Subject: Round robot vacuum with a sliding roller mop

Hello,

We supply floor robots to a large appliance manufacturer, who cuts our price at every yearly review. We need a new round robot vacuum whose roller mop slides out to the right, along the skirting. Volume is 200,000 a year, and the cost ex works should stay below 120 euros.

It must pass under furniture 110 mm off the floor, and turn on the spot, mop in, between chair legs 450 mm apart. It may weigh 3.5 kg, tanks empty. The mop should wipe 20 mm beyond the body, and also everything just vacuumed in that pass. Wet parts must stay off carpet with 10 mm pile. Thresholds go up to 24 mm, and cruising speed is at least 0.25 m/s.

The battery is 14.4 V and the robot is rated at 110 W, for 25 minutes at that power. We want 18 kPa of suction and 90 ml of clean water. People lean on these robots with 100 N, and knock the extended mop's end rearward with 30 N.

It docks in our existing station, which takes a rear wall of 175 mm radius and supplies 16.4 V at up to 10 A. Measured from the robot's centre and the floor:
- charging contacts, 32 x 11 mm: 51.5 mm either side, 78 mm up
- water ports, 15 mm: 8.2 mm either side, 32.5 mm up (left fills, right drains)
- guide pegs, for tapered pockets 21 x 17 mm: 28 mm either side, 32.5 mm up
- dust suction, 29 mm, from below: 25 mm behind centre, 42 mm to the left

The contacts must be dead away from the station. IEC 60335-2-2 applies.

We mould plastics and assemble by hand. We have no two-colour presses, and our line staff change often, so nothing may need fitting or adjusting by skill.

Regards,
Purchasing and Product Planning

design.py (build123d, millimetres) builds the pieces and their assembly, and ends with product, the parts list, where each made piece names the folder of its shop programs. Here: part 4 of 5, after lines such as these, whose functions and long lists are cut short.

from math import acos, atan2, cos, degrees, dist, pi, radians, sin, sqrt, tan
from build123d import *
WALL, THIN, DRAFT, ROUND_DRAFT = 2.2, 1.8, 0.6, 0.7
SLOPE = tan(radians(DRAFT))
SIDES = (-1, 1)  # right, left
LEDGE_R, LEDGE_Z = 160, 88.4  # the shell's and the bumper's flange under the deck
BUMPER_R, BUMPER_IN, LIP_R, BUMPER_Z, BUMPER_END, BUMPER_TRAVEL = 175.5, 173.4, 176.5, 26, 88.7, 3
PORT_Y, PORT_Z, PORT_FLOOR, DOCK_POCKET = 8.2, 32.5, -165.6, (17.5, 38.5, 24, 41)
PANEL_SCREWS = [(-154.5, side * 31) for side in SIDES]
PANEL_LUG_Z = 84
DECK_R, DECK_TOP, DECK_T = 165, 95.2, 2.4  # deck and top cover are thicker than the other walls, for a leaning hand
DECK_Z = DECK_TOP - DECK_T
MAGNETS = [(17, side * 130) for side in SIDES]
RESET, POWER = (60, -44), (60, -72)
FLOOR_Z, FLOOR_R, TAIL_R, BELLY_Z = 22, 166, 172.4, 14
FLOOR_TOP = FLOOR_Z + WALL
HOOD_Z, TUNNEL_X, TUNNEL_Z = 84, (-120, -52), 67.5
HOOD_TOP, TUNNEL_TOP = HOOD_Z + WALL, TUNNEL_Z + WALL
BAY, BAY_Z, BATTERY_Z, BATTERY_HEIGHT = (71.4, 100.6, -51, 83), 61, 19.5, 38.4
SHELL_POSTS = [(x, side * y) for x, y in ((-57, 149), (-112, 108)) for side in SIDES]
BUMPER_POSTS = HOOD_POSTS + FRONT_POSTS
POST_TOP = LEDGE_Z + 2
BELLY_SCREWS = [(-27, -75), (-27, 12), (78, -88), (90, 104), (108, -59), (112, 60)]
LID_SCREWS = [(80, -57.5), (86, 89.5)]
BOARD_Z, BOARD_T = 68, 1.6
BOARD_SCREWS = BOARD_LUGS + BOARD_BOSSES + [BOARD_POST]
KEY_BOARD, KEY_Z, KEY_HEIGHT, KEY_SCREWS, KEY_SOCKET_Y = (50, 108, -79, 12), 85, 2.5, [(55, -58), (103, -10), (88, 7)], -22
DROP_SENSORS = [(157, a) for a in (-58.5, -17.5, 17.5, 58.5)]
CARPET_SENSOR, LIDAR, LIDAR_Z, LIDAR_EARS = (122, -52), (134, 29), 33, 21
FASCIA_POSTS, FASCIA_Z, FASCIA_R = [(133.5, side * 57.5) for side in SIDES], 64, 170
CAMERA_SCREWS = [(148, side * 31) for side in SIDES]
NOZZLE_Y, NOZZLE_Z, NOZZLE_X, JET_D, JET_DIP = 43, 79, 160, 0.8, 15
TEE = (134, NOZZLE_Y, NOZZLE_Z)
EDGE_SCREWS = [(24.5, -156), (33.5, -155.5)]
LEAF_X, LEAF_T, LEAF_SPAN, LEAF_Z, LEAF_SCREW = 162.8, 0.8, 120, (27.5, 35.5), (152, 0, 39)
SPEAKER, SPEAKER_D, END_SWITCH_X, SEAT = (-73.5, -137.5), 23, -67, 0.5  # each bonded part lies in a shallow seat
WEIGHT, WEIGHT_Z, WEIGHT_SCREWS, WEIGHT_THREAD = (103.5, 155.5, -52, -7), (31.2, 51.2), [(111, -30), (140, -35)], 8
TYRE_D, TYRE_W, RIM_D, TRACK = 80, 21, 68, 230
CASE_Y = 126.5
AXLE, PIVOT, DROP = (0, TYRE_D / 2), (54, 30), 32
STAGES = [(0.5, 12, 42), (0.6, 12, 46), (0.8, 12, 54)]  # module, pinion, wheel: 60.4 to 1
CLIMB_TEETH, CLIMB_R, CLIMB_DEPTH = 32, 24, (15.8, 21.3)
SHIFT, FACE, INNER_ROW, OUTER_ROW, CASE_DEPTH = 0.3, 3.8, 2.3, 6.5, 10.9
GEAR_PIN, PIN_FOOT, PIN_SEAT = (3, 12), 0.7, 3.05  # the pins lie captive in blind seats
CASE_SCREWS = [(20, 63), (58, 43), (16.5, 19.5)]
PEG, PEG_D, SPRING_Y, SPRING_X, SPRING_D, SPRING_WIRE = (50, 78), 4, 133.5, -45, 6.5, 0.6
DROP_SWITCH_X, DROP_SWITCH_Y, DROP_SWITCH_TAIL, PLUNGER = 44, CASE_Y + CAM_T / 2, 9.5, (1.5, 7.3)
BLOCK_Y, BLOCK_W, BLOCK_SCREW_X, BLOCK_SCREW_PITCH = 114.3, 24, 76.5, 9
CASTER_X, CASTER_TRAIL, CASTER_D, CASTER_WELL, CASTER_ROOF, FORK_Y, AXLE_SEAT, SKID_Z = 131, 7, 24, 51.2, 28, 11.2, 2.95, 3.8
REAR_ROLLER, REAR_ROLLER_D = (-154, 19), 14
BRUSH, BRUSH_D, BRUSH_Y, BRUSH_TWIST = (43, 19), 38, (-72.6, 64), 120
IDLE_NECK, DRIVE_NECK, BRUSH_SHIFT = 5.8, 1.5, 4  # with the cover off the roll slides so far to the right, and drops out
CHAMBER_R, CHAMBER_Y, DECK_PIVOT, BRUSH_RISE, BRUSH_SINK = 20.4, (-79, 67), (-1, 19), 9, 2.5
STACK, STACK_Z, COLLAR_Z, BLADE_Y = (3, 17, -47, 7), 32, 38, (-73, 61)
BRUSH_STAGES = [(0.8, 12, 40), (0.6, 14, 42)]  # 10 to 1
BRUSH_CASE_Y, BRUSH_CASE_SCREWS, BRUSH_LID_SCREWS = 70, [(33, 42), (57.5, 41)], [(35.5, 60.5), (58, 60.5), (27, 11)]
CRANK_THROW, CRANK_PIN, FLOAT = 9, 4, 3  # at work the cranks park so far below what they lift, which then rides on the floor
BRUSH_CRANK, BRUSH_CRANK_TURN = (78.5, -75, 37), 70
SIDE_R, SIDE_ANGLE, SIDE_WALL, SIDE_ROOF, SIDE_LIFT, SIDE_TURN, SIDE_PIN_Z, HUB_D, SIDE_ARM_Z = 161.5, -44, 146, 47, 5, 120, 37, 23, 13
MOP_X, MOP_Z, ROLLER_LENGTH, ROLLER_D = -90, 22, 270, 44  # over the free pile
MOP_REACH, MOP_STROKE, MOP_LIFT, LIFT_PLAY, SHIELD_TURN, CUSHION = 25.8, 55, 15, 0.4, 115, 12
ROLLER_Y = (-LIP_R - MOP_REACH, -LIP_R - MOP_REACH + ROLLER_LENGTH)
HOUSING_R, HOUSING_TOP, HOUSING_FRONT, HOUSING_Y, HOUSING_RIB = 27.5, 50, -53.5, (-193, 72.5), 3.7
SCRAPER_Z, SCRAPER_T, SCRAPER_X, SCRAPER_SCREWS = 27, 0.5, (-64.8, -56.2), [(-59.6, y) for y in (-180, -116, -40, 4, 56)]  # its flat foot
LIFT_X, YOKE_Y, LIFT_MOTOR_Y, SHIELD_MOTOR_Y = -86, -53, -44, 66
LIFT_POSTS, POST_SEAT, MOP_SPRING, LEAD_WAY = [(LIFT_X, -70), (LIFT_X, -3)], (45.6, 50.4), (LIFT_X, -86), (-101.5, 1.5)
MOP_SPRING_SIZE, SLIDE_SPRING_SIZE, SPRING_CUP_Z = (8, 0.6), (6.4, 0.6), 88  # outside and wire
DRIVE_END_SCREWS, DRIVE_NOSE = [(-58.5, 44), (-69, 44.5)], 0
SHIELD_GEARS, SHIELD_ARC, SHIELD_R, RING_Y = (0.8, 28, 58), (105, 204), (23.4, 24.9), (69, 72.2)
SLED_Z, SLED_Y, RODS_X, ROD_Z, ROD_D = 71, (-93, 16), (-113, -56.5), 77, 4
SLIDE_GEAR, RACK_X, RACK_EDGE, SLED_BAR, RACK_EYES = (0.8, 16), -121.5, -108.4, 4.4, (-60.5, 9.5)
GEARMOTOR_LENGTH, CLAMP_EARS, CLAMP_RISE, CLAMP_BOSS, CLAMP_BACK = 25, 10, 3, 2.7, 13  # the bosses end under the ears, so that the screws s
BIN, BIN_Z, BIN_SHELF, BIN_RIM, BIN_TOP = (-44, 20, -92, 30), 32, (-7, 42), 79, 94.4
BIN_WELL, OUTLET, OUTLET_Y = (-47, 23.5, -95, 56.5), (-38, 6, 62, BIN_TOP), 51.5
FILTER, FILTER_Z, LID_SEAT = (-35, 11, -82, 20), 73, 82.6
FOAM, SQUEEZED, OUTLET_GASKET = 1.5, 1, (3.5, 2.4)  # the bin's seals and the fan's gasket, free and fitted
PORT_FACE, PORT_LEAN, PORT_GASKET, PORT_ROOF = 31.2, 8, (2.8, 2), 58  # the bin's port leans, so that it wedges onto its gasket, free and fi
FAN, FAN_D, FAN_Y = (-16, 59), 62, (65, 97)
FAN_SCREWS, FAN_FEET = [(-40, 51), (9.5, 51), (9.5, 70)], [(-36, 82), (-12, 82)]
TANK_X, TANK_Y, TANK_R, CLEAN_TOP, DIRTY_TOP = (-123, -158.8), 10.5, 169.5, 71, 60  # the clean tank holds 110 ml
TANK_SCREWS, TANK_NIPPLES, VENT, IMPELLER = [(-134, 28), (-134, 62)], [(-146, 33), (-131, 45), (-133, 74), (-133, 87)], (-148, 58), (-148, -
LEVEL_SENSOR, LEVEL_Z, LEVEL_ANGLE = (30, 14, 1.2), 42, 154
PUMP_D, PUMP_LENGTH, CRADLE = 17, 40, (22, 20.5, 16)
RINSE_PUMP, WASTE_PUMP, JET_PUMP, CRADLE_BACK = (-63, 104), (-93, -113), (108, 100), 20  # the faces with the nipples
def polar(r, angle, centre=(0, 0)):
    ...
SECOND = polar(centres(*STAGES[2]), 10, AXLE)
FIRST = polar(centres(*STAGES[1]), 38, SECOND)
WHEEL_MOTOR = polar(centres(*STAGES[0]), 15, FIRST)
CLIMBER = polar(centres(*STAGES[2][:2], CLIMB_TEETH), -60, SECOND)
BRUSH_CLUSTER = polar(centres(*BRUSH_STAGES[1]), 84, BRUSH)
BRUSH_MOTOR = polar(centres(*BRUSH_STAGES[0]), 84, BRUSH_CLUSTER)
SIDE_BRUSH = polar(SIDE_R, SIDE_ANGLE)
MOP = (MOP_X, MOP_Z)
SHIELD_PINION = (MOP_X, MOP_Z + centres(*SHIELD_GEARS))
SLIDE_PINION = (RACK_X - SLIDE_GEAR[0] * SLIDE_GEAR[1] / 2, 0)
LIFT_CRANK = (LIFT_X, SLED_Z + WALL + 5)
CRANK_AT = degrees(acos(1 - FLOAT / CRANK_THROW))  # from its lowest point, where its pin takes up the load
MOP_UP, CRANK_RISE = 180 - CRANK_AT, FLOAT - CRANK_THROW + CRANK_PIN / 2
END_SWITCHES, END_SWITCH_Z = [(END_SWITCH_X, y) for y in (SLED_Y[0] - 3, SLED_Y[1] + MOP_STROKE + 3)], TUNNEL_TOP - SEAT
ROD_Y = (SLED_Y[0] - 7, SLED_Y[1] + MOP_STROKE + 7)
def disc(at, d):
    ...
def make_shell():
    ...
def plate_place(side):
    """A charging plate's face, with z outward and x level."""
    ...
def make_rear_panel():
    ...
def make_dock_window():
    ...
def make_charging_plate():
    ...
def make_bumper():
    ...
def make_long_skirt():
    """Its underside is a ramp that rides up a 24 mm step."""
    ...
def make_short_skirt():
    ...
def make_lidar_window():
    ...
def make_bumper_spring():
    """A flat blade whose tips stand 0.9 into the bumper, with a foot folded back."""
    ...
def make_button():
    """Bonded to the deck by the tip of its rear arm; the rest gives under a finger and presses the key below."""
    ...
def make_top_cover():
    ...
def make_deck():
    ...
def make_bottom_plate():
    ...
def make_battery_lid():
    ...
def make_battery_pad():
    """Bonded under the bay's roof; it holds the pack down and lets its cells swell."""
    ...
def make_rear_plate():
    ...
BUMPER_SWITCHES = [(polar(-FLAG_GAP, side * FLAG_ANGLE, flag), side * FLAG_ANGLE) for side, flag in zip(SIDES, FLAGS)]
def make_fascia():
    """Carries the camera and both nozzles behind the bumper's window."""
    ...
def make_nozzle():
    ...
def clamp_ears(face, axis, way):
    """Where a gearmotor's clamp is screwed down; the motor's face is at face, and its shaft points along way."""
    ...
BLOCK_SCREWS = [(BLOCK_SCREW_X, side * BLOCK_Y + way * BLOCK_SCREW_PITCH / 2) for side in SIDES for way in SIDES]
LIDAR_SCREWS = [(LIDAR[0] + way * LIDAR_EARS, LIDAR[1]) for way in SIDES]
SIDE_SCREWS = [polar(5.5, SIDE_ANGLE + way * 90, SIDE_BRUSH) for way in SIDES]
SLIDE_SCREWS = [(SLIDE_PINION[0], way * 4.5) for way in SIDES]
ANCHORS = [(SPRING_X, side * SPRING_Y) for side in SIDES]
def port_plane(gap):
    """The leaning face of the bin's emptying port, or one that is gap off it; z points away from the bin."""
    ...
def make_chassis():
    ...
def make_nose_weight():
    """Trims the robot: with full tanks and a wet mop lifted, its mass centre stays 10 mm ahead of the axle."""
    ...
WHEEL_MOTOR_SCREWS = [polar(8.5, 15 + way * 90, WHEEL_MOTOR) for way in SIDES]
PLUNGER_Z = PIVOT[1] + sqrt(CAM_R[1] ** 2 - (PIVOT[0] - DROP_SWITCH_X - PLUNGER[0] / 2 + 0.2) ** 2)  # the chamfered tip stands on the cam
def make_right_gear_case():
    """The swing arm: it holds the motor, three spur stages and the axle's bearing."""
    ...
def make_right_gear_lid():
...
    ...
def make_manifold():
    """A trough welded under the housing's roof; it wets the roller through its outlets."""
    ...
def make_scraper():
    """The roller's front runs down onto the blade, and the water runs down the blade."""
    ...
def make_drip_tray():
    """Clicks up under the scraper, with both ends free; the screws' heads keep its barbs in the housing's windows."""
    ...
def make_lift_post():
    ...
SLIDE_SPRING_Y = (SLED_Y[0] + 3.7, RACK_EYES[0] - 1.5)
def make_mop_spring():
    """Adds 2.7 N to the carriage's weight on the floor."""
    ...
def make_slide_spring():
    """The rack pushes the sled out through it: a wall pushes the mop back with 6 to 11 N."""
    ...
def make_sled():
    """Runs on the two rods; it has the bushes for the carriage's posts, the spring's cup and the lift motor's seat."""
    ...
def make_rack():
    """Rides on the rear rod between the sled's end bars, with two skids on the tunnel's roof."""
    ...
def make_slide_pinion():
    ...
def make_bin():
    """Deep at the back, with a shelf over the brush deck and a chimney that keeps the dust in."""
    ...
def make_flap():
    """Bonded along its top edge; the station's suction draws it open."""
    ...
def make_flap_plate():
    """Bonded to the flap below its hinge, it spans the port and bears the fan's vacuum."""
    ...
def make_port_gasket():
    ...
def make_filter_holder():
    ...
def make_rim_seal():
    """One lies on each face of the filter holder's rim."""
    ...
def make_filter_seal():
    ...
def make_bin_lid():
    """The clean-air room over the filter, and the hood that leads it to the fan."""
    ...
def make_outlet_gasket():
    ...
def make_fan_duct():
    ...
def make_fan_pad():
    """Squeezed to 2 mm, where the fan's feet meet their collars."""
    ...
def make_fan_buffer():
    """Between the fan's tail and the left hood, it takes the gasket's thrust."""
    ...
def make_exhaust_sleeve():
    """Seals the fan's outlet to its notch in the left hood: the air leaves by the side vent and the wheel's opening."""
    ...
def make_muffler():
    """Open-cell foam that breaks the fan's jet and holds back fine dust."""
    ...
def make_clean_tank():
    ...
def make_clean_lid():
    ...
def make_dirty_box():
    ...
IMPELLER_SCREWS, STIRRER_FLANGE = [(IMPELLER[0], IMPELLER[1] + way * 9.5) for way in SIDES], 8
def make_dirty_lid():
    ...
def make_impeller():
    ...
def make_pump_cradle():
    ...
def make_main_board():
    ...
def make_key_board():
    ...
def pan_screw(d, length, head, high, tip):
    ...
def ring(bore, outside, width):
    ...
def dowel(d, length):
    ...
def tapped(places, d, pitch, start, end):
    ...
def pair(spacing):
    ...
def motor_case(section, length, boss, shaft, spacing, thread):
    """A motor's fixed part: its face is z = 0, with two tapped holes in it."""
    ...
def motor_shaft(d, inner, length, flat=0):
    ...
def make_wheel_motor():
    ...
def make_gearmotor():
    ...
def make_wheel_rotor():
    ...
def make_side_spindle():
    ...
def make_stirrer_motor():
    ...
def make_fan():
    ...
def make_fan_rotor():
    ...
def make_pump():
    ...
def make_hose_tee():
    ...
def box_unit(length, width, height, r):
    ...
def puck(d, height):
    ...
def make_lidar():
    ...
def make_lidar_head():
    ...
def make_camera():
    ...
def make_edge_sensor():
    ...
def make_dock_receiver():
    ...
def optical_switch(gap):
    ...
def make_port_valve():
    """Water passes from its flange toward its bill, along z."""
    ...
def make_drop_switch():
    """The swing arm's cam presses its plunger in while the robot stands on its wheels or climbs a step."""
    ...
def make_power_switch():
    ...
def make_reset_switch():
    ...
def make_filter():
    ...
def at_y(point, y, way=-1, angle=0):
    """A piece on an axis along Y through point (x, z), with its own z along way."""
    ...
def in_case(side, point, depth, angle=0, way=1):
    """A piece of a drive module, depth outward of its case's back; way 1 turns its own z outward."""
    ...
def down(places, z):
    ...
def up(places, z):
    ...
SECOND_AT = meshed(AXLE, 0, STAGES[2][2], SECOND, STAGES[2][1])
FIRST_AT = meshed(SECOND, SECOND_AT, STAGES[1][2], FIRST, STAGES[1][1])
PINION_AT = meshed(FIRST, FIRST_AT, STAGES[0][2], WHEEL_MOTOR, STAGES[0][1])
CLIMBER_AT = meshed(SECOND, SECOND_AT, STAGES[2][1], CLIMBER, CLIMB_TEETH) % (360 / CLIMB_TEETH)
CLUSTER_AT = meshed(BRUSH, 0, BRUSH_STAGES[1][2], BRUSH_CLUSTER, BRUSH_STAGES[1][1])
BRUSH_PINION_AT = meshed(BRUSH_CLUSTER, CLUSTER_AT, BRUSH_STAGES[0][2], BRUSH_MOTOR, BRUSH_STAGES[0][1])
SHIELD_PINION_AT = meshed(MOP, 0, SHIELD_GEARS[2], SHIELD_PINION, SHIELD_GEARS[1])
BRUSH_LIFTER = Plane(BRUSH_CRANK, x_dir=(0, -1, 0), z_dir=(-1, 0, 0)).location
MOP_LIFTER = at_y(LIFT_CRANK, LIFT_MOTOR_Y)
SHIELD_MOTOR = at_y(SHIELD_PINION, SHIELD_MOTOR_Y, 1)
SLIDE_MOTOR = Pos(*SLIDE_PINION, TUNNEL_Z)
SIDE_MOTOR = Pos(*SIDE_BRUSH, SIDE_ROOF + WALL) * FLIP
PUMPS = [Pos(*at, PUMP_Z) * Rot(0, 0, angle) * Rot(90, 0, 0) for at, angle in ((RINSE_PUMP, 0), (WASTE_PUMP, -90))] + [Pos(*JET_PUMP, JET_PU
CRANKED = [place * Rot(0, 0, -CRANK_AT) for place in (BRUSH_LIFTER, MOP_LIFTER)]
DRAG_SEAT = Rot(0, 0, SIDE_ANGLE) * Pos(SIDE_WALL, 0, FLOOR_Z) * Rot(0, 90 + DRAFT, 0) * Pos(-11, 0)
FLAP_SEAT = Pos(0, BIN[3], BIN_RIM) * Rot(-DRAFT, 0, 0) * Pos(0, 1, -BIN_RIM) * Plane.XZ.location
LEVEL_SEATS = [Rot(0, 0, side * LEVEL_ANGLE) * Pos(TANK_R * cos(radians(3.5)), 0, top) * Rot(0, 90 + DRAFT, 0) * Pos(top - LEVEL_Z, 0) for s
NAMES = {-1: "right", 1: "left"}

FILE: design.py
# each screw's size and place, by what it holds
SCREWS = {
    "Screw": {
        "deck": down(BUMPER_POSTS, POST_TOP + THIN), "bottom plate": up(BELLY_SCREWS, FLOOR_Z - 2), "battery lid": up(LID_SCREWS, FLOOR_Z - 2),
        "pivot blocks": up(BLOCK_SCREWS, FLOOR_Z - WALL), "lidar": down(LIDAR_SCREWS, LIDAR_Z + 2),
        "fascia": down(FASCIA_POSTS, FASCIA_Z + 2), "caster": down([(CASTER_X, 0)], 42.9),
        **{f"{NAMES[side]} wheel": [in_case(side, AXLE, -13.4, way=-1)] for side in SIDES}},
    "Long screw": {"deck": down(SHELL_POSTS, POST_TOP + THIN), "tanks": up([(x, side * y) for side in SIDES for x, y in TANK_SCREWS], FLOOR_Z - 2)},
    "Short screw": {"bumper spring": down([LEAF_SCREW], LEAF_SCREW[2] + LEAF_T)},
    "Small screw": {
        "panel": up(PANEL_SCREWS, PANEL_LUG_Z - 2.2), "main board": down(BOARD_SCREWS, BOARD_Z + BOARD_T), "key board": up(KEY_SCREWS, KEY_Z), "camera": down(CAMERA_SCREWS, FASCIA_Z + 8.6),
        "stirrer": down(IMPELLER_SCREWS, DIRTY_TOP + STIRRER_FLANGE + 1),
        "brush lifter": down(clamp_ears(BRUSH_CRANK[:2], "X", -1), BRUSH_CRANK[2] - 5 + CLAMP_RISE + THIN), "mop lifter": down(LIFT_EARS, SLED_Z + WALL + CLAMP_RISE + THIN),
        "cover motor": down(SHIELD_EARS, SHIELD_SEAT + CLAMP_RISE + THIN),
        "brush case": [at_y(p, BRUSH_CASE_Y + THIN, 1) for p in BRUSH_CASE_SCREWS],
        "brush lid": [at_y(p, BRUSH_CASE_Y + CASE_DEPTH + THIN, 1) for p in BRUSH_LID_SCREWS], "side brush": up([SIDE_BRUSH], SLEEVE_Z[0] - 2),
        **{f"{NAMES[side]} lid": [in_case(side, p, CASE_DEPTH + THIN) for p in CASE_SCREWS] for side in SIDES},
        **{f"{NAMES[side]} climber": [in_case(side, CLIMBER, CLIMB_DEPTH[1] - 2.5)] for side in SIDES}},
    "Stainless screw": {"scraper": up(SCRAPER_SCREWS, SCRAPER_Z), "drive end": [at_y(p, HOUSING_Y[1] + THIN, 1) for p in DRIVE_END_SCREWS]},
    "Sealing screw": {"roller motor": [at_y(p, DRIVE_NOSE) for p in ROLLER_MOTOR_SCREWS]},
    "Motor screw": {"edge sensor": up(EDGE_SCREWS, FLOOR_Z), **{f"{NAMES[side]} motor": [in_case(side, p, THIN) for p in WHEEL_MOTOR_SCREWS] for side in SIDES}},
    "Brush motor screw": {"brush motor": [at_y(p, BRUSH_CASE_Y + THIN, 1) for p in BRUSH_MOTOR_SCREWS]},
    "Side motor screw": {"side motor": up(SIDE_SCREWS, SIDE_ROOF)},
    "Slide motor screw": {"slide motor": down(SLIDE_SCREWS, TUNNEL_TOP)},
    "Duct screw": {"duct": [at_y(p, OUTLET_Y + OUTLET_GASKET[1]) for p in FAN_SCREWS]},
    "Fan screw": {"fan": up(FAN_FEET, FLOOR_Z)},
    "Weight screw": {"nose weight": up(WEIGHT_SCREWS, FLOOR_Z)},
}


def screwed(kind, screw):
    return [place * screw for places in SCREWS[kind].values() for place in places]


def screws(*jobs):
    """The names of the screws that hold these things."""
    return [f"{kind}-{n}" for kind, groups in SCREWS.items() for n, job in enumerate((job for job, places in groups.items() for _ in places), 1) if job in jobs]


def copies(places, piece):
    return [place * piece for place in places]


def modules(piece, point, depth, angle=0, way=1):
    return copies([in_case(side, point, depth, angle, way) for side in SIDES], piece)


if __name__ == "__main__":
    outer_face = OUTER_ROW + FACE
    small_motors = [BRUSH_LIFTER, SHIELD_MOTOR, SLIDE_MOTOR * Rot(0, 0, 90)]
    shield_shaft = at_y(SHIELD_PINION, SHIELD_MOTOR_Y, 1, SHIELD_PINION_AT)
    brush_roll = at_y(BRUSH, BRUSH_Y[1])
    bearings_688 = [in_case(side, AXLE, -3.2) for side in SIDES]
    bearings_686 = [at_y(BRUSH, BRUSH_Y[0] - IDLE_NECK), at_y(BRUSH, BRUSH_Y[1] + DRIVE_NECK, 1)]
    side_brush = Pos(*SIDE_BRUSH)
    assembly = Compound(children=[
        make_chassis(),  # Chassis-1
        make_nose_weight(),  # Nose weight-1
        make_shell(),  # Shell-1
        make_rear_panel(),  # Rear panel-1
        make_dock_window(),  # Dock window-1
        *copies([plate_place(side) for side in SIDES], make_charging_plate()),  # Charging plate
        make_dock_receiver(),  # Dock receiver-1
        make_deck(),  # Deck-1
        make_top_cover(),  # Top cover-1
        *copies(down(MAGNETS, DECK_TOP - 4.8) + down(MAGNETS, DECK_TOP - 2.6), dowel(6, 2)),  # Magnet
        make_button(),  # Button-1
        make_bumper(),  # Bumper-1
        make_long_skirt(),  # Long skirt-1
        make_short_skirt(),  # Short skirt-1
        make_lidar_window(),  # Lidar window-1
        make_bumper_spring(),  # Bumper spring-1
        make_bottom_plate(),  # Bottom plate-1
        make_battery_lid(),  # Battery lid-1
        make_rear_plate(),  # Rear plate-1
        make_fascia(),  # Fascia-1
        *copies([Pos(NOZZLE_X - (NOZZLE_Z - FASCIA_Z - 7) * SLOPE, side * NOZZLE_Y, NOZZLE_Z) * Rot(0, 90, 0) for side in SIDES], make_nozzle()),  # Nozzle
        make_camera(),  # Camera-1
        Pos(*LIDAR, LIDAR_Z) * make_lidar(),  # Lidar-1
        Pos(*LIDAR, LIDAR_Z) * make_lidar_head(),  # Lidar head-1
        make_edge_sensor(),  # Edge sensor-1
        *copies([Pos(*polar(*at), FLOOR_Z) * Rot(0, 0, at[1]) for at in DROP_SENSORS], box_unit(7, 13, 9, 1)),  # Drop sensor
        Pos(*CARPET_SENSOR, BELLY_Z + 1) * puck(13, 14),  # Carpet sensor-1
        Pos(*SPEAKER, TUNNEL_TOP - SEAT) * puck(SPEAKER_D, 6),  # Speaker-1
        *copies([Pos(*at, FASCIA_Z + 2 - SEAT) * Rot(0, 0, angle) for at, angle in BUMPER_SWITCHES], optical_switch(8)),  # Bumper switch
        *copies([place * Rot(0, 0, 90) for place in down(END_SWITCHES, END_SWITCH_Z)], optical_switch(3)),  # Optical switch
        *copies([Pos(DROP_SWITCH_X, side * DROP_SWITCH_Y, HOOD_TOP - SEAT) * Rot(0, 0, 90 - side * 90) for side in SIDES], make_drop_switch()),  # Drop switch
        *copies(down([(DROP_SWITCH_X, side * DROP_SWITCH_Y) for side in SIDES], PLUNGER_Z), dowel(*PLUNGER)),  # Drop plunger
        Pos((BAY[0] + BAY[1]) / 2, (BAY[2] + BAY[3]) / 2, BATTERY_Z) * box_unit(27.6, 132.4, BATTERY_HEIGHT, 3),  # Battery-1
        make_battery_pad(),  # Battery pad-1
        Pos(0, 0, BOARD_Z) * make_main_board(),  # Main board-1
        Pos(0, 0, KEY_Z) * make_key_board(),  # Key board-1
        Pos(*POWER, KEY_Z + BOARD_T) * make_power_switch(),  # Power switch-1
        Pos(*POWER, KEY_Z + BOARD_T + 2) * box_unit(4, 4, 6, 0.5),  # Power knob-1
        Pos(*RESET, KEY_Z + BOARD_T) * make_reset_switch(),  # Reset switch-1
        Pos(*RESET, KEY_Z + BOARD_T + 2.3) * puck(3.5, 4.7),  # Reset stem-1
        # drive modules
        at_y((0, 0), -CASE_Y) * make_right_gear_case(),  # Right gear case-1
        at_y((0, 0), CASE_Y) * make_left_gear_case(),  # Left gear case-1
        at_y((0, 0), -CASE_Y) * make_right_gear_lid(),  # Right gear lid-1
        at_y((0, 0), CASE_Y) * make_left_gear_lid(),  # Left gear lid-1
        *modules(make_wheel_motor(), WHEEL_MOTOR, 0, 105),  # Wheel motor
        *modules(make_wheel_rotor(), WHEEL_MOTOR, 0),  # Wheel rotor
        *modules(make_motor_pinion(), WHEEL_MOTOR, OUTER_ROW, PINION_AT),  # Motor pinion
        *modules(make_first_gear(), FIRST, outer_face, FIRST_AT, -1),  # First gear
        *modules(make_second_gear(), SECOND, INNER_ROW, SECOND_AT),  # Second gear
        *modules(make_axle_gear(), AXLE, 0),  # Axle gear
        *modules(make_climber_gear(), CLIMBER, 0, CLIMBER_AT),  # Climber gear
        *modules(make_climbing_wheel(), CLIMBER, 0, CLIMBER_AT),  # Climbing wheel
        *copies([in_case(side, p, PIN_FOOT) for side in SIDES for p in (FIRST, SECOND)] + [at_y(BRUSH_CLUSTER, BRUSH_CASE_Y + PIN_FOOT, 1)], dowel(*GEAR_PIN)),  # Gear pin
        *copies(bearings_688, ring(8, 10.6, 5)),  # Axle bearing inner
        *copies(bearings_688, ring(11, 16, 5)),  # Axle bearing outer
        *modules(make_wheel_hub(), AXLE, 0),  # Wheel hub
        *modules(make_tyre(), AXLE, 0),  # Tyre
        *copies([Pos(0, side * BLOCK_Y) for side in SIDES], make_pivot_block()),  # Pivot block
        *modules(make_pivot_pin(), PIVOT, BLOCK_Y - BLOCK_W / 2 - CASE_Y - 0.05),  # Pivot pin
        *copies([Pos(*at, PEG[1]) * Rot(0, 90, 0) for at in ANCHORS], make_wheel_spring()),  # Wheel spring
        *modules(ring(3.2, 7, 0.5), CLIMBER, CLIMB_DEPTH[1] - 3),  # Small washer
        Pos(CASTER_X, 0) * make_caster_fork(),  # Caster fork-1
        at_y((CASTER_X - CASTER_TRAIL, CASTER_D / 2), 0) * make_caster_wheel(),  # Caster wheel-1
        at_y((CASTER_X - CASTER_TRAIL, CASTER_D / 2), FORK_Y) * make_caster_axle(),  # Caster axle-1
        Pos(CASTER_X, 0, 42.1) * ring(4.3, 9, 0.8),  # Washer-1
        at_y(REAR_ROLLER, 0) * make_rear_roller(),  # Rear roller-1
        # main brush
        make_brush_deck(),  # Brush deck-1
        make_brush_cover(),  # Brush cover-1
        at_y((0, 0), BLADE_Y[1]) * make_floor_blade(),  # Floor blade-1
        make_boot(),  # Boot-1
        brush_roll * make_brush_tube(),  # Brush tube-1
        brush_roll * make_brush_sleeve(),  # Brush sleeve-1
        *copies([brush_roll * Rot(0, 0, a) for a in (0, 180)], make_bristle_strip()),  # Bristle strip
        at_y(BRUSH, BRUSH_Y[0]) * make_idle_plug(),  # Idle plug-1
        at_y(BRUSH, BRUSH_Y[1], 1) * make_drive_plug(),  # Drive plug-1
        *copies(bearings_686, ring(6, 8.2, 5)),  # Brush bearing inner
        *copies(bearings_686, ring(8.6, 13, 5)),  # Brush bearing outer
        at_y((0, 0), BRUSH_CASE_Y) * make_brush_case(),  # Brush case-1
        at_y((0, 0), BRUSH_CASE_Y) * make_brush_case_lid(),  # Brush case lid-1
        at_y(BRUSH_MOTOR, BRUSH_CASE_Y, 1, 90) * motor_case(disc((0, 0), 27.7), 37.8, (10, 2.2), 2.3, 16, 2.5),  # Brush motor-1
        at_y(BRUSH_MOTOR, BRUSH_CASE_Y, 1) * motor_shaft(2.3, 37.8, outer_face),  # Brush rotor-1
        at_y(BRUSH_MOTOR, BRUSH_CASE_Y + OUTER_ROW, 1, BRUSH_PINION_AT) * make_brush_pinion(),  # Brush pinion-1
        at_y(BRUSH_CLUSTER, BRUSH_CASE_Y + outer_face, -1, CLUSTER_AT) * make_brush_cluster(),  # Brush cluster-1
        at_y(BRUSH, BRUSH_CASE_Y, 1) * make_brush_gear(),  # Brush gear-1
        # the small gearmotors: brush lift, carpet cover and mop slide, and a slower one for the mop lift
        *copies(small_motors, make_gearmotor()),  # Gearmotor
        *copies([CRANKED[0], shield_shaft, SLIDE_MOTOR], motor_shaft(3, 8, 6.5, 2.5)),  # Gearmotor shaft
        MOP_LIFTER * make_gearmotor(),  # Lift motor-1
        CRANKED[1] * motor_shaft(3, 8, 6.5, 2.5),  # Lift shaft-1
        *copies([place * Pos(0, 0, 1) for place in CRANKED], make_crank()),  # Crank
        *copies([Pos(BRUSH_CRANK[0] + CLAMP_BACK, BRUSH_CRANK[1], BRUSH_CRANK[2] - 5) * Rot(0, 0, 90), Pos(LIFT_X, LIFT_EARS[0][1], SLED_Z + WALL), Pos(MOP_X, SHIELD_EARS[0][1], SHIELD_SEAT)], make_motor_clamp()),  # Motor clamp
        # side brush
        SIDE_MOTOR * Rot(0, 0, 90 - SIDE_ANGLE) * motor_case(disc((0, 0), 16), 36, (5, 1), 3, 11, 2),  # Side motor-1
        SIDE_MOTOR * Rot(0, 0, -SIDE_TURN / 2) * make_side_spindle(),  # Side spindle-1
        Pos(*SIDE_BRUSH, SIDE_PIN_Z) * Rot(0, 0, SIDE_TURN / 2) * Rot(0, 90, 0) * Pos(0, 0, -4) * dowel(1.5, 8),  # Cross pin-1
        DRAG_SEAT * make_drag_cushion(),  # Drag cushion-1
        DRAG_SEAT * Pos(0, 0, DRAG_T[0]) * make_drag_pad(),  # Drag pad-1
        side_brush * make_side_sleeve(),  # Side sleeve-1
        side_brush * make_side_hub(),  # Side hub-1
        side_brush * make_inner_tuft(),  # Inner tuft-1
        side_brush * make_outer_tuft(),  # Outer tuft-1
        # mop
        *copies([at_y((x, ROD_Z), ROD_Y[0], 1) for x in RODS_X], dowel(ROD_D, ROD_Y[1] - ROD_Y[0])),  # Guide rod
        make_sled(),  # Sled-1

        make_rack(),  # Rack-1
        at_y((RODS_X[0], ROD_Z), SLIDE_SPRING_Y[0], 1) * make_slide_spring(),  # Slide spring-1
        Pos(*SLIDE_PINION, SLED_Z + 0.1) * make_slide_pinion(),  # Slide pinion-1
        make_mop_housing(),  # Mop housing-1
        *copies(down(LIFT_POSTS, POST_SEAT[0]), make_lift_post()),  # Lift post
        Pos(*MOP_SPRING, POST_SEAT[1]) * make_mop_spring(),  # Mop spring-1
        make_end_cover(),  # End cover-1
        make_felt(),  # Felt-1
        make_roller_button(),  # Roller button-1
        make_drive_end(),  # Drive end-1
        make_manifold(),  # Manifold-1
        make_scraper(),  # Scraper-1
        make_drip_tray(),  # Drip tray-1
        at_y(MOP, DRIVE_NOSE + 2) * motor_case(disc((0, 0), 25), 52, (7, 2.4), 4, 17, 3),  # Roller motor-1
        at_y(MOP, DRIVE_NOSE + 2) * motor_shaft(4, 10, 12, 3.5),  # Roller shaft-1
        at_y(MOP, HOUSING_Y[1] + THIN) * make_grommet(),  # Grommet-1
        at_y(MOP, DRIVE_NOSE - 0.5) * ring(4, 9, 2.4),  # Shaft seal-1
        at_y(MOP, COUPLING_Y[0]) * make_coupling(),  # Coupling-1
        at_y(MOP, COUPLING_Y[0] - 1.5) * make_roller_socket(),  # Roller socket-1
        at_y(MOP, ROLLER_Y[1]) * make_roller_tube(),  # Roller tube-1
        at_y(MOP, ROLLER_Y[1]) * make_roller_bush(),  # Roller bush-1
        at_y(MOP, ROLLER_Y[1]) * make_roller_pile(),  # Roller pile-1
        at_y(MOP, ROLLER_Y[0] + PLUG_INSET, 1) * make_roller_plug(),  # Roller plug-1
        at_y(MOP, BEARING_Y, 1) * ring(8, 10.6, 5),  # Roller bearing inner-1
        at_y(MOP, BEARING_Y, 1) * ring(11, 16, 5),  # Roller bearing outer-1
        at_y(MOP, RING_Y[1], angle=SHIELD_AT) * make_carpet_cover(),  # Carpet cover-1
        at_y(MOP, RING_Y[1]) * make_cover_ring(),  # Cover ring-1
        shield_shaft * Pos(0, 0, RING_Y[0] - SHIELD_MOTOR_Y) * make_cover_pinion(),  # Cover pinion-1
        # air and water
        make_bin(),  # Bin-1
        FLAP_SEAT * make_flap(),  # Flap-1
        FLAP_SEAT * Pos(0, 0, -1) * make_flap_plate(),  # Flap plate-1
        port_plane(PORT_GASKET[1]) * make_port_gasket(),  # Port gasket-1
        make_filter_holder(),  # Filter holder-1
        *copies([Pos(0, 0, z) for z in (BIN_RIM + SQUEEZED - FOAM, LID_SEAT - SQUEEZED)], make_rim_seal()),  # Rim seal
        Pos(0, 0, FILTER_Z - SQUEEZED) * make_filter_seal(),  # Filter seal-1
        make_filter(),  # Filter-1
        make_bin_lid(),  # Bin lid-1
        make_outlet_gasket(),  # Outlet gasket-1
        make_fan_duct(),  # Fan duct-1
        make_fan(),  # Fan-1
        make_fan_rotor(),  # Fan rotor-1
        make_fan_pad(),  # Fan pad-1
        at_y(FAN, FAN_Y[1], 1) * make_fan_buffer(),  # Fan buffer-1
        make_exhaust_sleeve(),  # Exhaust sleeve-1
        make_muffler(),  # Muffler-1
        make_clean_tank(),  # Clean tank-1
        make_clean_lid(),  # Clean lid-1
        make_dirty_box(),  # Dirty box-1
        make_dirty_lid(),  # Dirty lid-1
        *copies(LEVEL_SEATS, box_unit(*LEVEL_SENSOR, 1)),  # Level sensor
        *copies([Pos(PORT_FLOOR - 1.5, side * PORT_Y, PORT_Z) * Rot(0, side * 90, 0) for side in SIDES], make_port_valve()),  # Port valve
        *copies(down(TANK_NIPPLES[2:], FLOOR_TOP + 4), ring(2, 4.7, 8)),  # Foot valve
        Pos(*VENT, CLEAN_TOP + THIN) * puck(8, 0.3),  # Vent-1
        Pos(TANK_NIPPLES[2][0], -TANK_NIPPLES[2][1], DIRTY_TOP - 12) * ring(2, 10, 12),  # Float valve-1
        Pos(*TEE) * make_hose_tee(),  # Hose tee-1
        Pos(*IMPELLER, DIRTY_TOP + THIN) * ring(5.8, 13, 1),  # Stirrer washer-1
        Pos(*IMPELLER, DIRTY_TOP) * make_stirrer_motor(),  # Stirrer motor-1
        Pos(*IMPELLER, DIRTY_TOP) * motor_shaft(2, DIRTY_TOP - BIN_Z + 2.8, 19.95),  # Stirrer shaft-1
        Pos(*IMPELLER, BIN_Z - 4) * make_impeller(),  # Impeller-1
        *copies(PUMPS, make_pump()),  # Pump
        *copies([place * Pos(0, 0, -CRADLE_BACK - CRADLE[2] / 2) for place in PUMPS[:2]] + down([JET_PUMP], FLOOR_TOP - SEAT), make_pump_cradle()),  # Pump cradle
        # screws
        *screwed("Screw", pan_screw(2.9, 9.5, 5.5, 2.4, (0.6, 2.3))),  # Screw
        *screwed("Long screw", pan_screw(2.9, 13, 5.5, 2.4, (0.6, 2.3))),  # Long screw
        *screwed("Short screw", pan_screw(2.9, 6.5, 5.5, 2.4, (0.6, 2.3))),  # Short screw
        *screwed("Small screw", pan_screw(2.2, 6.5, 4.2, 1.8, (0.4, 1.8))),  # Small screw
        *screwed("Stainless screw", pan_screw(2.2, 6.5, 4.2, 1.8, (0.4, 1.8))),  # Stainless screw
        *screwed("Sealing screw", pan_screw(3, 6, 5.6, 2.4, (2.3, 0.4))),  # Sealing screw
        *screwed("Motor screw", pan_screw(3, 5, 5.6, 2.4, (2.3, 0.4))),  # Motor screw
        *screwed("Brush motor screw", pan_screw(2.5, 5, 5, 2.1, (1.9, 0.3))),  # Brush motor screw
        *screwed("Side motor screw", pan_screw(2, 5, 4, 1.6, (1.5, 0.25))),  # Side motor screw
        *screwed("Slide motor screw", pan_screw(1.6, 4, 3.2, 1.3, (1.2, 0.2))),  # Slide motor screw
        *screwed("Duct screw", pan_screw(3, 16, 5.6, 2.4, (2.3, 0.4))),  # Duct screw
        *screwed("Fan screw", pan_screw(3, 10, 5.6, 2.4, (2.3, 0.4))),  # Fan screw
        *screwed("Weight screw", pan_screw(3, 16, 5.6, 2.4, (2.3, 0.4))),  # Weight screw
    ])

    # ============================================================ pieces
    def made(material, finish, *names, **more):
        return {name: {"folder": name.lower().replace(" ", "_"), "material": material, "finish": finish, **more} for name in names}

    def unit(what, finish, material, **grams):
        return {name.replace("_", " "): {"bought": what, "finish": finish, "material": material, "grams": mass} for name, mass in grams.items()}

    def standard(grade=None, **kinds):
        return {name.replace("_", " "): {"bought": what, **({"material": grade, "finish": grade} if grade else {})} for name, what in kinds.items()}

    GRAPHITE, BLACK, GLOSS, BLUE, NATURAL = "#2c2d30 plastic", "#1b1b1d plastic", "#08080a plastic", "#0a7fe0 plastic", "#e8e6de plastic"
    pieces = {
        **made("ABS", BLACK, "Chassis", "Deck", "Bottom plate", "Battery lid", "Rear plate", "Fascia", "Brush deck", "Brush cover", "Brush tube", "Wheel hub", "Fan duct", "Filter holder"),
        **made("PC-ABS", GRAPHITE, "Shell", "Rear panel", "Bumper", "Long skirt", "Short skirt", "Mop housing", "End cover", "Manifold", "Drive plug", "Idle plug"),
        **made("PC-ABS", "#464c60 paint", "Top cover"), **made("PC", "#b9bcc4 paint", "Button"), **made("PC", GLOSS, "Lidar window", "Dock window"),
        **made("PC-ABS", BLUE, "Roller button"), **made("TPU", BLUE, "Side hub", "Climbing wheel"),
        **made("ABS", "#55585e plastic", "Roller tube", "Roller plug", "Roller socket", "Carpet cover", "Cover ring"),
        **made("ABS", "clear", "Bin", "Bin lid", "Clean tank", "Clean lid", "Dirty box", "Dirty lid"), **made("PP", GRAPHITE, "Drip tray"),
        **made("PA6-GF30", BLACK, "Right gear case", "Left gear case", "Right gear lid", "Left gear lid", "Brush case", "Brush case lid", "Caster fork", "Pivot block", "Motor clamp", "Crank", "Slide pinion", "Cover pinion"),
        **made("acetal (POM)", NATURAL, "First gear", "Axle gear", "Climber gear", "Brush cluster", "Sled", "Rack", "Side sleeve", "Impeller"),
        **made("PA6", NATURAL, "Motor pinion", "Second gear", "Brush pinion", "Brush gear", "Roller bush"), **made("sintered stainless steel", "stainless steel", "Coupling"),
        **made("acetal (POM)", BLACK, "Drive end", "Caster wheel", "Rear roller"), **made("ABS", "#77797e plastic", "Nozzle"),
        **made("TPE", "#303134 rubber", "Tyre"), **made("rubber NBR", "#3a3c42 rubber", "Brush sleeve"), **made("silicone", "#303134 rubber", "Boot"),
        **made("rubber EPDM", "black rubber", "Pump cradle", "Fan pad", "Fan buffer", "Flap", "Floor blade", "Grommet", "Exhaust sleeve"), **made("ABS", BLACK, "Flap plate"),
        **made("foam", "#303134 foam", "Outlet gasket", "Rim seal", "Filter seal", "Battery pad", "Port gasket", "Drag cushion", "Muffler"),
        **made("felt", "#313235 felt", "Felt", "Drag pad"), **made("felt", "#8d9096 felt", "Roller pile"),
        **made("brass C260", "nickel", "Charging plate"), **made("stainless steel 304", "stainless steel", "Scraper", "Lift post", "Mop spring", "Slide spring"),
        **made("cold-heading steel C10C", "zinc steel", "Pivot pin", "Caster axle"), **made("mild steel S235", "zinc steel", "Nose weight"),
        **made("stainless spring steel 301", "stainless steel", "Bumper spring", flexible=True), **made("spring steel", "zinc steel", "Wheel spring"),
        **made("FR4", "green", "Main board", "Key board"),
        **unit("brushed motor 370, 12 V 6 W, 5200 rpm, with knurled shaft, magnet disc and two-channel Hall encoder", "zinc steel", "steel", Wheel_motor=56, Wheel_rotor=2),
        **unit("brushed motor 385, 14.4 V 16 W, 12000 rpm, with knurled shaft", "zinc steel", "steel", Brush_motor=76, Brush_rotor=1.5),
        **unit("brushed motor N20, 12 V 1 W, 298:1 spur gearbox, 70 rpm, 0.08 N m, with Hall encoder and short D shaft", "brass", "steel", Gearmotor=11, Gearmotor_shaft=0.8),
        **unit("brushed motor N20, 12 V 1 W, 1000:1 spur gearbox, 21 rpm, 0.2 N m, with Hall encoder and short D shaft", "brass", "steel", Lift_motor=12, Lift_shaft=0.8),
        **unit("brushed motor 16 mm, 12 V 2 W, 50:1 spur gearbox, 200 rpm, cross-drilled shaft", "zinc steel", "steel", Side_motor=28, Side_spindle=1.2),
        **unit("brushed motor 25 mm, 14.4 V 12 W, 36:1 planetary gearbox, 220 rpm, 0.35 N m", "zinc steel", "steel", Roller_motor=116, Roller_shaft=2),
        **unit("brushed motor 13 mm, 12 V 1 W, 5000 rpm, with flange and a sealed, knurled stainless shaft", "zinc steel", "steel", Stirrer_motor=13, Stirrer_shaft=1.3),
        **unit("brushless motor 14.4 V 100 W with centrifugal fan, 22 kPa, 22 L/s, driver and two ball bearings", BLACK, "PBT", Fan=145, Fan_rotor=25),
        **unit("time-of-flight lidar 5 V 1.5 W, 10 m, with spindle motor", BLACK, "PC", Lidar=32, Lidar_head=14),
        **unit("slide switch 30 V 0.5 A", "#d8452b plastic", "PA6", Power_switch=1, Power_knob=0.2),
        **unit("tactile switch 6 x 6 x 7, 12 V 50 mA", BLACK, "PA6", Reset_switch=0.2, Reset_stem=0.05),
        **unit("diaphragm pump 12 V 2 W, 50 kPa, for air and water, with check valves", "#d9d9d4 plastic", "PP", Pump=30),
        **unit("lithium-ion battery pack 4S 14.4 V 4000 mAh, rated for charging at 10 A, pouch cells, with protection board and thermistor", "#2f62b5 plastic", "PVC", Battery=345),
        **unit("camera module 5 V 1.5 W with structured light, stain detector and fill lamp", GLOSS, "PC", Camera=32),
        **unit("edge sensor module 5 V 0.5 W with two line lasers", "#232428 plastic", "PC", Edge_sensor=22),
        **unit("infrared drop sensor 5 V", GLOSS, "PC", Drop_sensor=1.5), **unit("ultrasonic carpet sensor 5 V, 300 kHz", BLACK, "ABS", Carpet_sensor=3),
        **unit("infrared docking receiver 5 V", GLOSS, "PC", Dock_receiver=3), **unit("speaker 23 mm, 8 ohm 1 W", BLACK, "ABS", Speaker=6),
        **unit("slotted optical switch 5 V with 8 mm gap and leads", BLACK, "PC", Bumper_switch=0.8), **unit("capacitive level sensor 5 V, self-adhesive strip 30 x 14", "green", "FR4", Level_sensor=1),
        **unit("slotted optical switch 5 V with leads", BLACK, "PC", Optical_switch=0.5), **unit("plunger microswitch 30 V 0.1 A", BLACK, "PA6", Drop_switch=1, Drop_plunger=0.05),
        **unit("pleated filter 102 x 46 x 9.6", "#f0efe8 plastic", "paper", Filter=12), **unit("lip seal 4 x 9 x 2.4", "black rubber", "rubber NBR", Shaft_seal=0.2),
        **unit("duckbill check valve 9.5 x 3, opens at 2 kPa", BLACK, "ABS", Port_valve=0.2), **unit("check valve 4.7 x 8, opens at 5 kPa", NATURAL, "ABS", Foot_valve=0.1),
        **unit("float valve 10 x 12", NATURAL, "ABS", Float_valve=0.6), **unit("membrane vent 8 on a self-adhesive PET ring", NATURAL, "PET", Vent=0.02), **unit("hose tee for 2.5 bore", NATURAL, "ABS", Hose_tee=0.3),
        **unit("rubber washer 5.8 x 13 x 1", "black rubber", "rubber EPDM", Stirrer_washer=0.1),
        **unit("stainless pan screw M3 x 6 with O-ring under its head", "stainless steel", "stainless steel", Sealing_screw=0.7),
        **unit("nylon bristle tuft 3.6 x 55", "#55555a plastic", "nylon bristle", Inner_tuft=0.4, Outer_tuft=0.4), **unit("helical nylon bristle strip", BLUE, "nylon bristle", Bristle_strip=2),
        **unit("ground stainless shaft 4 x 178", "stainless steel", "stainless steel", Guide_rod=17.5),
        # the bearings are sealed, and the machine screws have a locking patch
        **standard(Axle_bearing_inner="BEARING 688", Axle_bearing_outer="BEARING 688", Brush_bearing_inner="BEARING 686", Brush_bearing_outer="BEARING 686", Magnet="MAGNET 6x2",
                   Gear_pin="ISO2338 3x12", Cross_pin="ISO2338 1.5x8", Washer="ISO7089 M4", Small_washer="ISO7089 M3",
                   Screw="TAPPING 2.9x9.5", Long_screw="TAPPING 2.9x13", Short_screw="TAPPING 2.9x6.5", Small_screw="TAPPING 2.2x6.5", Motor_screw="ISO7045 M3x5", Brush_motor_screw="ISO7045 M2.5x5",
                   Side_motor_screw="ISO7045 M2x5", Slide_motor_screw="ISO7045 M1.6x4", Duct_screw="ISO7045 M3x16", Fan_screw="ISO7045 M3x10", Weight_screw="ISO7045 M3x16"),
        **standard("stainless steel", Roller_bearing_inner="BEARING 688", Roller_bearing_outer="BEARING 688", Stainless_screw="TAPPING 2.2x6.5"),
    }
    for name, spacing, d, pitch in (("Wheel motor", 17, 3, 0.5), ("Roller motor", 17, 3, 0.5), ("Brush motor", 16, 2.5, 0.45), ("Side motor", 11, 2, 0.4), ("Gearmotor", 9, 1.6, 0.35)):
        pieces[name]["threads"] = tapped(pair(spacing), d, pitch, 0, -4.5)
    pieces["Sealing screw"]["threads"] = [{"male": True, "d": 3, "pitch": 0.5, "from": [0, 0, 0], "to": [0, 0, -6]}]
    pieces["Nose weight"]["threads"] = tapped(WEIGHT_SCREWS, 3, 0.5, WEIGHT_Z[0], WEIGHT_Z[0] + WEIGHT_THREAD)
    pieces["Edge sensor"]["threads"] = tapped(EDGE_SCREWS, 3, 0.5, FLOOR_TOP, FLOOR_TOP + 7)
    pieces["Fan"]["threads"] = tapped(FAN_FEET, 3, 0.5, FLOOR_TOP + 2, FLOOR_TOP + 9) + [{"male": False, "d": 3, "pitch": 0.5, "from": [x, FAN_Y[0], z], "to": [x, FAN_Y[0] + 6.5, z]} for x, z in FAN_SCREWS]
    for name in ("Inner tuft", "Outer tuft", "Bristle strip"):
        pieces[name]["flexible"] = True

    # ============================================================ mechanism
    X, Y, Z = [1, 0, 0], [0, 1, 0], [0, 0, 1]

    def one(*names, n=1):
        return [f"{name}-{n}" for name in names]

    def some(name, *numbers):
        return [f"{name}-{n}" for n in numbers]

    def hinge(name, on, at, axis, moves=None, **more):
        return {"name": name, "type": "hinge", "on": on, "moves": moves or name, "at": list(at), "axis": axis, **more}

    def slide(name, on, at, axis, travel, moves=None, **more):
        return {"name": name, "type": "slide", "on": on, "moves": moves or name, "at": list(at), "axis": axis, "range": travel, **more}

    def on_y(point, y):
        return [point[0], y, point[1]]

    def geared(follows, drive, ratio, follower, driver):
        return {"follows": follows, "drive": drive, "ratio": ratio, "between": [follower, driver]}

    def drive(joint, by, rated, peak, speed):
        return {"joint": joint, "by": by, "rated": rated, "peak": peak, "speed": speed, "brake": False}

    bodies = {
        "frame": ["Chassis-1"],
        "bumper": one("Bumper", "Long skirt", "Short skirt", "Lidar window"),
        "top cover": ["Top cover-1"] + some("Magnet", 3, 4),
        "bin": one("Bin", "Flap", "Flap plate", "Filter holder", "Filter seal", "Filter", "Bin lid") + some("Rim seal", 1, 2),
        "power knob": ["Power knob-1"], "reset key": ["Reset stem-1"], "lidar head": ["Lidar head-1"], "fan": ["Fan rotor-1"], "impeller": one("Impeller", "Stirrer shaft"),
        "caster": one("Caster fork", "Caster axle", "Washer") + screws("caster"), "caster wheel": ["Caster wheel-1"], "rear roller": ["Rear roller-1"],
        "brush deck": one("Brush deck", "Brush cover", "Floor blade", "Boot", "Brush case", "Brush case lid", "Brush motor") + ["Gear pin-5"] + some("Brush bearing outer", 1, 2) + screws("brush case", "brush lid", "brush motor"),
        "main brush": one("Brush tube", "Brush sleeve", "Idle plug", "Drive plug", "Brush gear") + some("Bristle strip", 1, 2) + some("Brush bearing inner", 1, 2),
        "brush cluster": ["Brush cluster-1"], "brush rotor": one("Brush rotor", "Brush pinion"), "brush crank": one("Crank", "Gearmotor shaft"),
        "side spindle": one("Side spindle", "Cross pin"), "side brush": one("Side sleeve", "Side hub", "Inner tuft", "Outer tuft") + screws("side brush"),
        "rack": ["Rack-1"], "sled": one("Sled", "Lift motor") + ["Motor clamp-2"] + screws("mop lifter"), "slide pinion": ["Slide pinion-1", "Gearmotor shaft-3"], "mop crank": ["Crank-2", "Lift shaft-1"],
        "mop carriage": one("Mop housing", "End cover", "Felt", "Roller button", "Drive end", "Manifold", "Scraper", "Drip tray", "Roller motor", "Shaft seal", "Grommet", "Roller bearing inner")
        + some("Lift post", 1, 2) + ["Gearmotor-2", "Motor clamp-3"] + screws("cover motor", "scraper", "drive end", "roller motor"),
        "mop roller": one("Roller tube", "Roller pile", "Roller plug", "Roller socket", "Roller bush", "Coupling", "Roller shaft", "Roller bearing outer"),
        "carpet cover": one("Carpet cover", "Cover ring"), "cover pinion": ["Cover pinion-1", "Gearmotor shaft-2"],
    }
    joints = [
        slide("bumper", "frame", (BUMPER_R, 0, LEDGE_Z), X, [-BUMPER_TRAVEL, 0]),
        slide("top cover", "frame", (0, 0, DECK_TOP), Z, [0, 90], loose=True),  # two pairs of magnets hold it with four times its weight
        slide("bin", "frame", (-12, -31, BIN_Z), Z, [0, 70], comes_out=True, holds_by="hand", after={"top cover": 90}),  # in its place the gasket grips it
        slide("power knob", "frame", (*POWER, DECK_Z), Y, [0, 3], holds_by=one("Power switch", "Power knob")),
        slide("reset key", "frame", (*RESET, DECK_Z), Z, [-0.3, 0], holds_by=one("Reset switch", "Reset stem")),
        hinge("lidar head", "frame", (*LIDAR, LIDAR_Z + 14), Z), hinge("fan", "frame", on_y(FAN, FAN_Y[1] - 10), Y), hinge("impeller", "frame", (*IMPELLER, DIRTY_TOP), Z),
        hinge("caster swivel", "frame", (CASTER_X, 0, 35), Z, "caster"), hinge("caster wheel", "caster", (CASTER_X - CASTER_TRAIL, 0, CASTER_D / 2), Y), hinge("rear roller", "frame", on_y(REAR_ROLLER, 0), Y),
        hinge("brush crank", "frame", BRUSH_CRANK, X, range=[-CRANK_AT, BRUSH_CRANK_TURN]), hinge("brush lift", "frame", on_y(DECK_PIVOT, 0), [0, -1, 0], "brush deck", range=[-BRUSH_SINK, BRUSH_RISE]),
        hinge("main brush", "brush deck", on_y(BRUSH, -6), Y), hinge("brush cluster", "brush deck", on_y(BRUSH_CLUSTER, BRUSH_CASE_Y + 6), Y), hinge("brush rotor", "brush deck", on_y(BRUSH_MOTOR, BRUSH_CASE_Y), Y),
        hinge("side brush", "frame", (*SIDE_BRUSH, SIDE_ROOF), Z, "side spindle"),
        {"name": "side brush lift", "type": "screw", "on": "side spindle", "moves": "side brush", "at": [*SIDE_BRUSH, SIDE_PIN_Z], "axis": Z, "pitch": SIDE_LIFT * 360 / SIDE_TURN, "range": [0, SIDE_TURN],
         "holds_by": one("Drag pad", "Side hub")},
        slide("mop slide", "frame", (RODS_X[0], -40, ROD_Z), Y, [0, MOP_STROKE], "rack"), hinge("slide pinion", "frame", (*SLIDE_PINION, TUNNEL_Z), Z),
        slide("mop cushion", "rack", (RODS_X[0], -40, ROD_Z), Y, [0, CUSHION], "sled"),
        hinge("mop crank", "sled", on_y(LIFT_CRANK, LIFT_MOTOR_Y), Y, range=[-CRANK_AT, MOP_UP]), slide("mop lift", "sled", (LIFT_X, -40, SLED_Z), Z, [-FLOAT, MOP_LIFT + LIFT_PLAY], "mop carriage"),
        hinge("mop roller", "mop carriage", on_y(MOP, DRIVE_NOSE), Y),
        hinge("carpet cover", "mop carriage", on_y(MOP, RING_Y[0] + 2), [0, -1, 0], range=[0, SHIELD_TURN], after={"mop crank": MOP_UP}), hinge("cover pinion", "mop carriage", on_y(SHIELD_PINION, SHIELD_MOTOR_Y), [0, -1, 0]),
    ]
    couples = [
        geared("brush cluster", "main brush", -BRUSH_STAGES[1][2] / BRUSH_STAGES[1][1], "Brush cluster-1", "Brush gear-1"),
        geared("brush rotor", "brush cluster", -BRUSH_STAGES[0][2] / BRUSH_STAGES[0][1], "Brush pinion-1", "Brush cluster-1"),
        geared("slide pinion", "mop slide", 360 / (pi * SLIDE_GEAR[0] * SLIDE_GEAR[1]), "Slide pinion-1", "Rack-1"),
        geared("cover pinion", "carpet cover", -SHIELD_GEARS[2] / SHIELD_GEARS[1], "Cover pinion-1", "Cover ring-1"),
    ]
    drives = [  # the peaks are what the bridges' current limits allow
        drive("main brush", one("Brush motor", "Brush rotor"), 0.1, 0.2, 7200), drive("brush crank", one("Gearmotor", "Gearmotor shaft"), 0.08, 0.2, 420),
        drive("side brush", one("Side motor", "Side spindle"), 0.04, 0.08, 1200), drive("mop slide", one("Gearmotor", "Gearmotor shaft", n=3), 10.6, 26, 45),
        drive("mop crank", one("Lift motor", "Lift shaft"), 0.2, 0.25, 126), drive("mop roller", one("Roller motor", "Roller shaft"), 0.35, 0.7, 1320),
        drive("carpet cover", one("Gearmotor", "Gearmotor shaft", n=2), 0.14, 0.35, 200), drive("impeller", one("Stirrer motor", "Stirrer shaft"), 0.001, 0.003, 30000),
        drive("fan", one("Fan", "Fan rotor"), 0.01, 0.015, 480000), drive("lidar head", one("Lidar", "Lidar head"), 0.001, 0.002, 2160),
    ]
    stops = [{"joint": joint, "at": at, "between": one(*pair_)} for joint, at, *pair_ in (
        ("bumper", 0, "Bumper", "Chassis"), ("bumper", -BUMPER_TRAVEL, "Bumper", "Chassis"), ("mop slide", 0, "Sled", "Chassis"), ("mop slide", MOP_STROKE, "Sled", "Chassis"),
        ("mop cushion", 0, "Sled", "Rack"), ("mop cushion", CUSHION, "Sled", "Rack"),
        ("mop lift", MOP_LIFT + LIFT_PLAY, "Mop housing", "Sled"), ("brush crank", -CRANK_AT, "Crank", "Chassis"), ("carpet cover", 0, "Cover ring", "Drive end"), ("carpet cover", SHIELD_TURN, "Cover ring", "Drive end"),
        ("side brush lift", 0, "Side sleeve", "Cross pin"), ("side brush lift", SIDE_TURN, "Side sleeve", "Cross pin"),
        ("power knob", 0, "Power knob", "Power switch"), ("power knob", 3, "Power knob", "Power switch"), ("reset key", -0.3, "Reset stem", "Reset switch"))]
    joins = [[f"{a}-1", f"{b}-1", how] for a, b, how in (
        ("Dock window", "Rear panel", "glue"), ("Dock receiver", "Rear panel", "glue"), ("Button", "Deck", "glue"), ("Long skirt", "Bumper", "weld"), ("Short skirt", "Bumper", "weld"), ("Lidar window", "Bumper", "glue"),
        ("Carpet sensor", "Chassis", "glue"), ("Speaker", "Chassis", "glue"), ("Power switch", "Key board", "solder"), ("Reset switch", "Key board", "solder"), ("Caster axle", "Caster fork", "press"),
        ("Brush cover", "Brush deck", "snap"), ("Boot", "Brush deck", "press"), ("Brush sleeve", "Brush tube", "glue"), ("Idle plug", "Brush tube", "glue"), ("Drive plug", "Brush tube", "glue"),
        ("Floor blade", "Brush cover", "glue"), ("Drag cushion", "Chassis", "glue"), ("Drag pad", "Drag cushion", "glue"), ("Battery pad", "Chassis", "glue"), ("Fan buffer", "Fan", "glue"), ("Filter seal", "Filter holder", "glue"), ("Hose tee", "Fascia", "glue"),
        ("Flap plate", "Flap", "glue"), ("Port gasket", "Chassis", "glue"), ("Exhaust sleeve", "Fan", "glue"), ("Muffler", "Exhaust sleeve", "glue"),
        ("Vent", "Clean lid", "glue"), ("Float valve", "Dirty lid", "glue"), ("Roller bush", "Roller tube", "glue"), ("Grommet", "Drive end", "press"),
        ("Roller bearing inner", "End cover", "press"), ("Roller bearing outer", "Roller plug", "press"),
        ("Brush bearing inner", "Idle plug", "press"), ("Brush pinion", "Brush rotor", "press"), ("Crank", "Gearmotor shaft", "press"), ("Cross pin", "Side spindle", "press"),
        ("Inner tuft", "Side hub", "glue"), ("Outer tuft", "Side hub", "glue"), ("Felt", "End cover", "glue"), ("Roller button", "End cover", "weld"), ("Roller button", "Mop housing", "snap"), ("Drip tray", "Mop housing", "snap"),
        ("Manifold", "Mop housing", "weld"), ("Shaft seal", "Drive end", "press"), ("Coupling", "Roller shaft", "glue"), ("Roller socket", "Roller tube", "glue"), ("Roller plug", "Roller tube", "glue"),
        ("Roller pile", "Roller tube", "glue"), ("Carpet cover", "Cover ring", "glue"), ("Flap", "Bin", "glue"), ("Bin lid", "Bin", "snap"), ("Outlet gasket", "Fan duct", "glue"),
        ("Clean lid", "Clean tank", "weld"), ("Dirty lid", "Dirty box", "weld"), ("Impeller", "Stirrer shaft", "press"))]
    joins += [[copy, to, how] for many, to, how in (
        (some("Charging plate", 1, 2), "Rear panel-1", "glue"), (some("Magnet", 1, 2), "Deck-1", "glue"), (some("Magnet", 3, 4), "Top cover-1", "glue"), (some("Nozzle", 1, 2), "Fascia-1", "glue"),
        (some("Port valve", 1, 2), "Rear panel-1", "glue"), (some("Rim seal", 1, 2), "Filter holder-1", "glue"), (some("Foot valve", 1, 2), "Clean lid-1", "glue"),
        (["Level sensor-1"], "Dirty box-1", "glue"), (["Level sensor-2"], "Clean tank-1", "glue"), (some("Lift post", 1, 2), "Mop housing-1", "press"),
        (some("Drop sensor", 1, 2, 3, 4), "Chassis-1", "glue"), (some("Bumper switch", 1, 2), "Fascia-1", "glue"), (some("Optical switch", 1, 2) + some("Drop switch", 1, 2) + some("Pump cradle", 1, 2, 3), "Chassis-1", "glue"),
        (some("Bristle strip", 1, 2), "Brush sleeve-1", "glue"), (["Brush bearing inner-2"], "Drive plug-1", "press"), (["Crank-2"], "Lift shaft-1", "press"),
        (["Cover pinion-1"], "Gearmotor shaft-2", "glue"), (["Slide pinion-1"], "Gearmotor shaft-3", "glue")) for copy in many]
    joins += [one("Pump", "Pump cradle", n=n) + ["press"] for n in (1, 2, 3)]
    joins += [[f"Motor clamp-{n}", motor, "clamp"] for n, motor in enumerate(("Gearmotor-1", "Lift motor-1", "Gearmotor-2"), 1)]
    springs = [{"copy": "Mop spring-1", "from": ["mop carriage", [*MOP_SPRING, POST_SEAT[1]]], "to": ["sled", [*MOP_SPRING, SPRING_CUP_Z]]},
               {"copy": "Slide spring-1", "from": ["sled", on_y((RODS_X[0], ROD_Z), SLIDE_SPRING_Y[0])], "to": ["rack", on_y((RODS_X[0], ROD_Z), SLIDE_SPRING_Y[1])]}]
    followers = [{"joint": "brush lift", "between": one("Brush deck", "Crank"), "toward": -1}, {"joint": "mop lift", "between": ["Mop housing-1", "Crank-2"], "toward": -1}]
    for n, side in enumerate(SIDES, 1):
        hand, y = NAMES[side], side * CASE_Y
        case, lid = f"{hand.title()} gear case-1", f"{hand.title()} gear lid-1"
        arm, wheel, second, first, rotor, climber, plunger = (f"{hand} {what}" for what in ("arm", "wheel", "second gear", "first gear", "rotor", "climber", "drop switch"))
        bodies |= {arm: [case, lid] + one("Wheel motor", "Axle bearing outer", "Pivot pin", n=n) + some("Gear pin", 2 * n - 1, 2 * n) + screws(f"{hand} lid", f"{hand} motor"),
                   wheel: one("Axle gear", "Axle bearing inner", "Wheel hub", "Tyre", n=n) + screws(wheel), second: [f"Second gear-{n}"], first: [f"First gear-{n}"], rotor: one("Wheel rotor", "Motor pinion", n=n),
                   climber: one("Climber gear", "Climbing wheel", "Small washer", n=n) + screws(climber), plunger: [f"Drop plunger-{n}"]}
        joints += [hinge(arm, "frame", on_y(PIVOT, side * BLOCK_Y), [0, -1, 0], range=[0, DROP], lifted=True), hinge(wheel, arm, on_y(AXLE, side * TRACK / 2), Y),
                   *(hinge(name, arm, on_y(point, y + side * 6), Y) for name, point in ((second, SECOND), (first, FIRST), (rotor, WHEEL_MOTOR), (climber, CLIMBER))),
                   slide(plunger, "frame", (DROP_SWITCH_X, side * DROP_SWITCH_Y, HOOD_TOP), Z, [-0.8, 0.3])]
        followers.append({"joint": plunger, "between": [f"Drop plunger-{n}", case], "toward": -1})
        couples += [geared(second, wheel, -STAGES[2][2] / STAGES[2][1], *one("Second gear", "Axle gear", n=n)), geared(first, second, -STAGES[1][2] / STAGES[1][1], *one("First gear", "Second gear", n=n)),
                    geared(rotor, first, -STAGES[0][2] / STAGES[0][1], *one("Motor pinion", "First gear", n=n)), geared(climber, second, -STAGES[2][1] / CLIMB_TEETH, *one("Climber gear", "Second gear", n=n))]
        drives.append(drive(wheel, one("Wheel motor", "Wheel rotor", n=n), 0.5, 0.85, 480))
        stops += [{"joint": arm, "at": at, "between": [case, "Chassis-1"]} for at in (0, DROP)]
        springs.append({"copy": f"Wheel spring-{n}", "from": ["frame", [SPRING_X, side * SPRING_Y, PEG[1]]], "to": [arm, [SPRING_X + SPRING_LENGTH, side * SPRING_Y, PEG[1]]]})
        joins += [[copy, case, "press"] for copy in one("Axle bearing outer", "Pivot pin", n=n)]
        joins += [one(a, b, n=n) + ["press"] for a, b in (("Motor pinion", "Wheel rotor"), ("Axle bearing inner", "Axle gear"), ("Tyre", "Wheel hub"))]

    # ============================================================ order of assembly
    # Hoses and leads are left out of these steps: the panel and the carriage come with theirs on, and all are plugged from above before the deck closes
    UP, DOWN, LEFT, RIGHT, FRONT, BACK = (0, 0, 1), (0, 0, -1), (0, 1, 0), (0, -1, 0), (1, 0, 0), (-1, 0, 0)

    def put(what, way=None, travel=30):
        what = [what if what[0] == "@" or "-" in what else what + "-1"] if isinstance(what, str) else what
        return {"put": what, **({"from": list(way), "travel": travel} if way else {})}

    def group(name, *steps):
        return {"group": name, "steps": list(steps)}

    def drive_module(n, side):
        hand, out, back = NAMES[side], (0, side, 0), (0, -side, 0)
        return [group(f"{hand} tyre", put(f"Wheel hub-{n}"), put(f"Tyre-{n}", back)),
                group(f"{hand} module", put(f"{hand.title()} gear case"), put(one("Axle bearing outer", "Axle bearing inner", n=n), out), put(some("Gear pin", 2 * n - 1, 2 * n), out),
                      put(one("Wheel motor", "Wheel rotor", n=n), back), put(screws(f"{hand} motor"), out), put(f"Second gear-{n}", out), put(f"First gear-{n}", out), put(f"Motor pinion-{n}", out),
                      put(f"Axle gear-{n}", out), put(f"Climber gear-{n}", out), put(f"{hand.title()} gear lid", out), put(screws(f"{hand} lid"), out),
                      put(f"Climbing wheel-{n}", out), put(f"Small washer-{n}", out), put(screws(f"{hand} climber"), out), put(f"@{hand} tyre", back, 40), put(screws(f"{hand} wheel"), back),
                      put(f"Pivot block-{n}", back, 40), put(f"Pivot pin-{n}", back, 45)),
                put(f"@{hand} module", DOWN, 80)]

    order = [
        put("Chassis"), put(some("Drop sensor", 1, 2, 3, 4) + one("Carpet sensor", "Speaker") + some("Optical switch", 1, 2), UP, 80), put("Battery pad", DOWN, 45), put("Port gasket", RIGHT),
        *(put(name, (*polar(1, SIDE_ANGLE), 0)) for name in ("Drag cushion", "Drag pad")), put("Nose weight", UP, 65), put(screws("nose weight"), DOWN),
        group("caster", put("Caster fork"), put("Caster wheel", DOWN), put("Caster axle", LEFT, 45)), put("@caster", DOWN, 40), put("Washer", UP, 60), put(screws("caster"), UP, 65),
        put("Bumper spring", UP, 70), put(screws("bumper spring"), UP, 65),
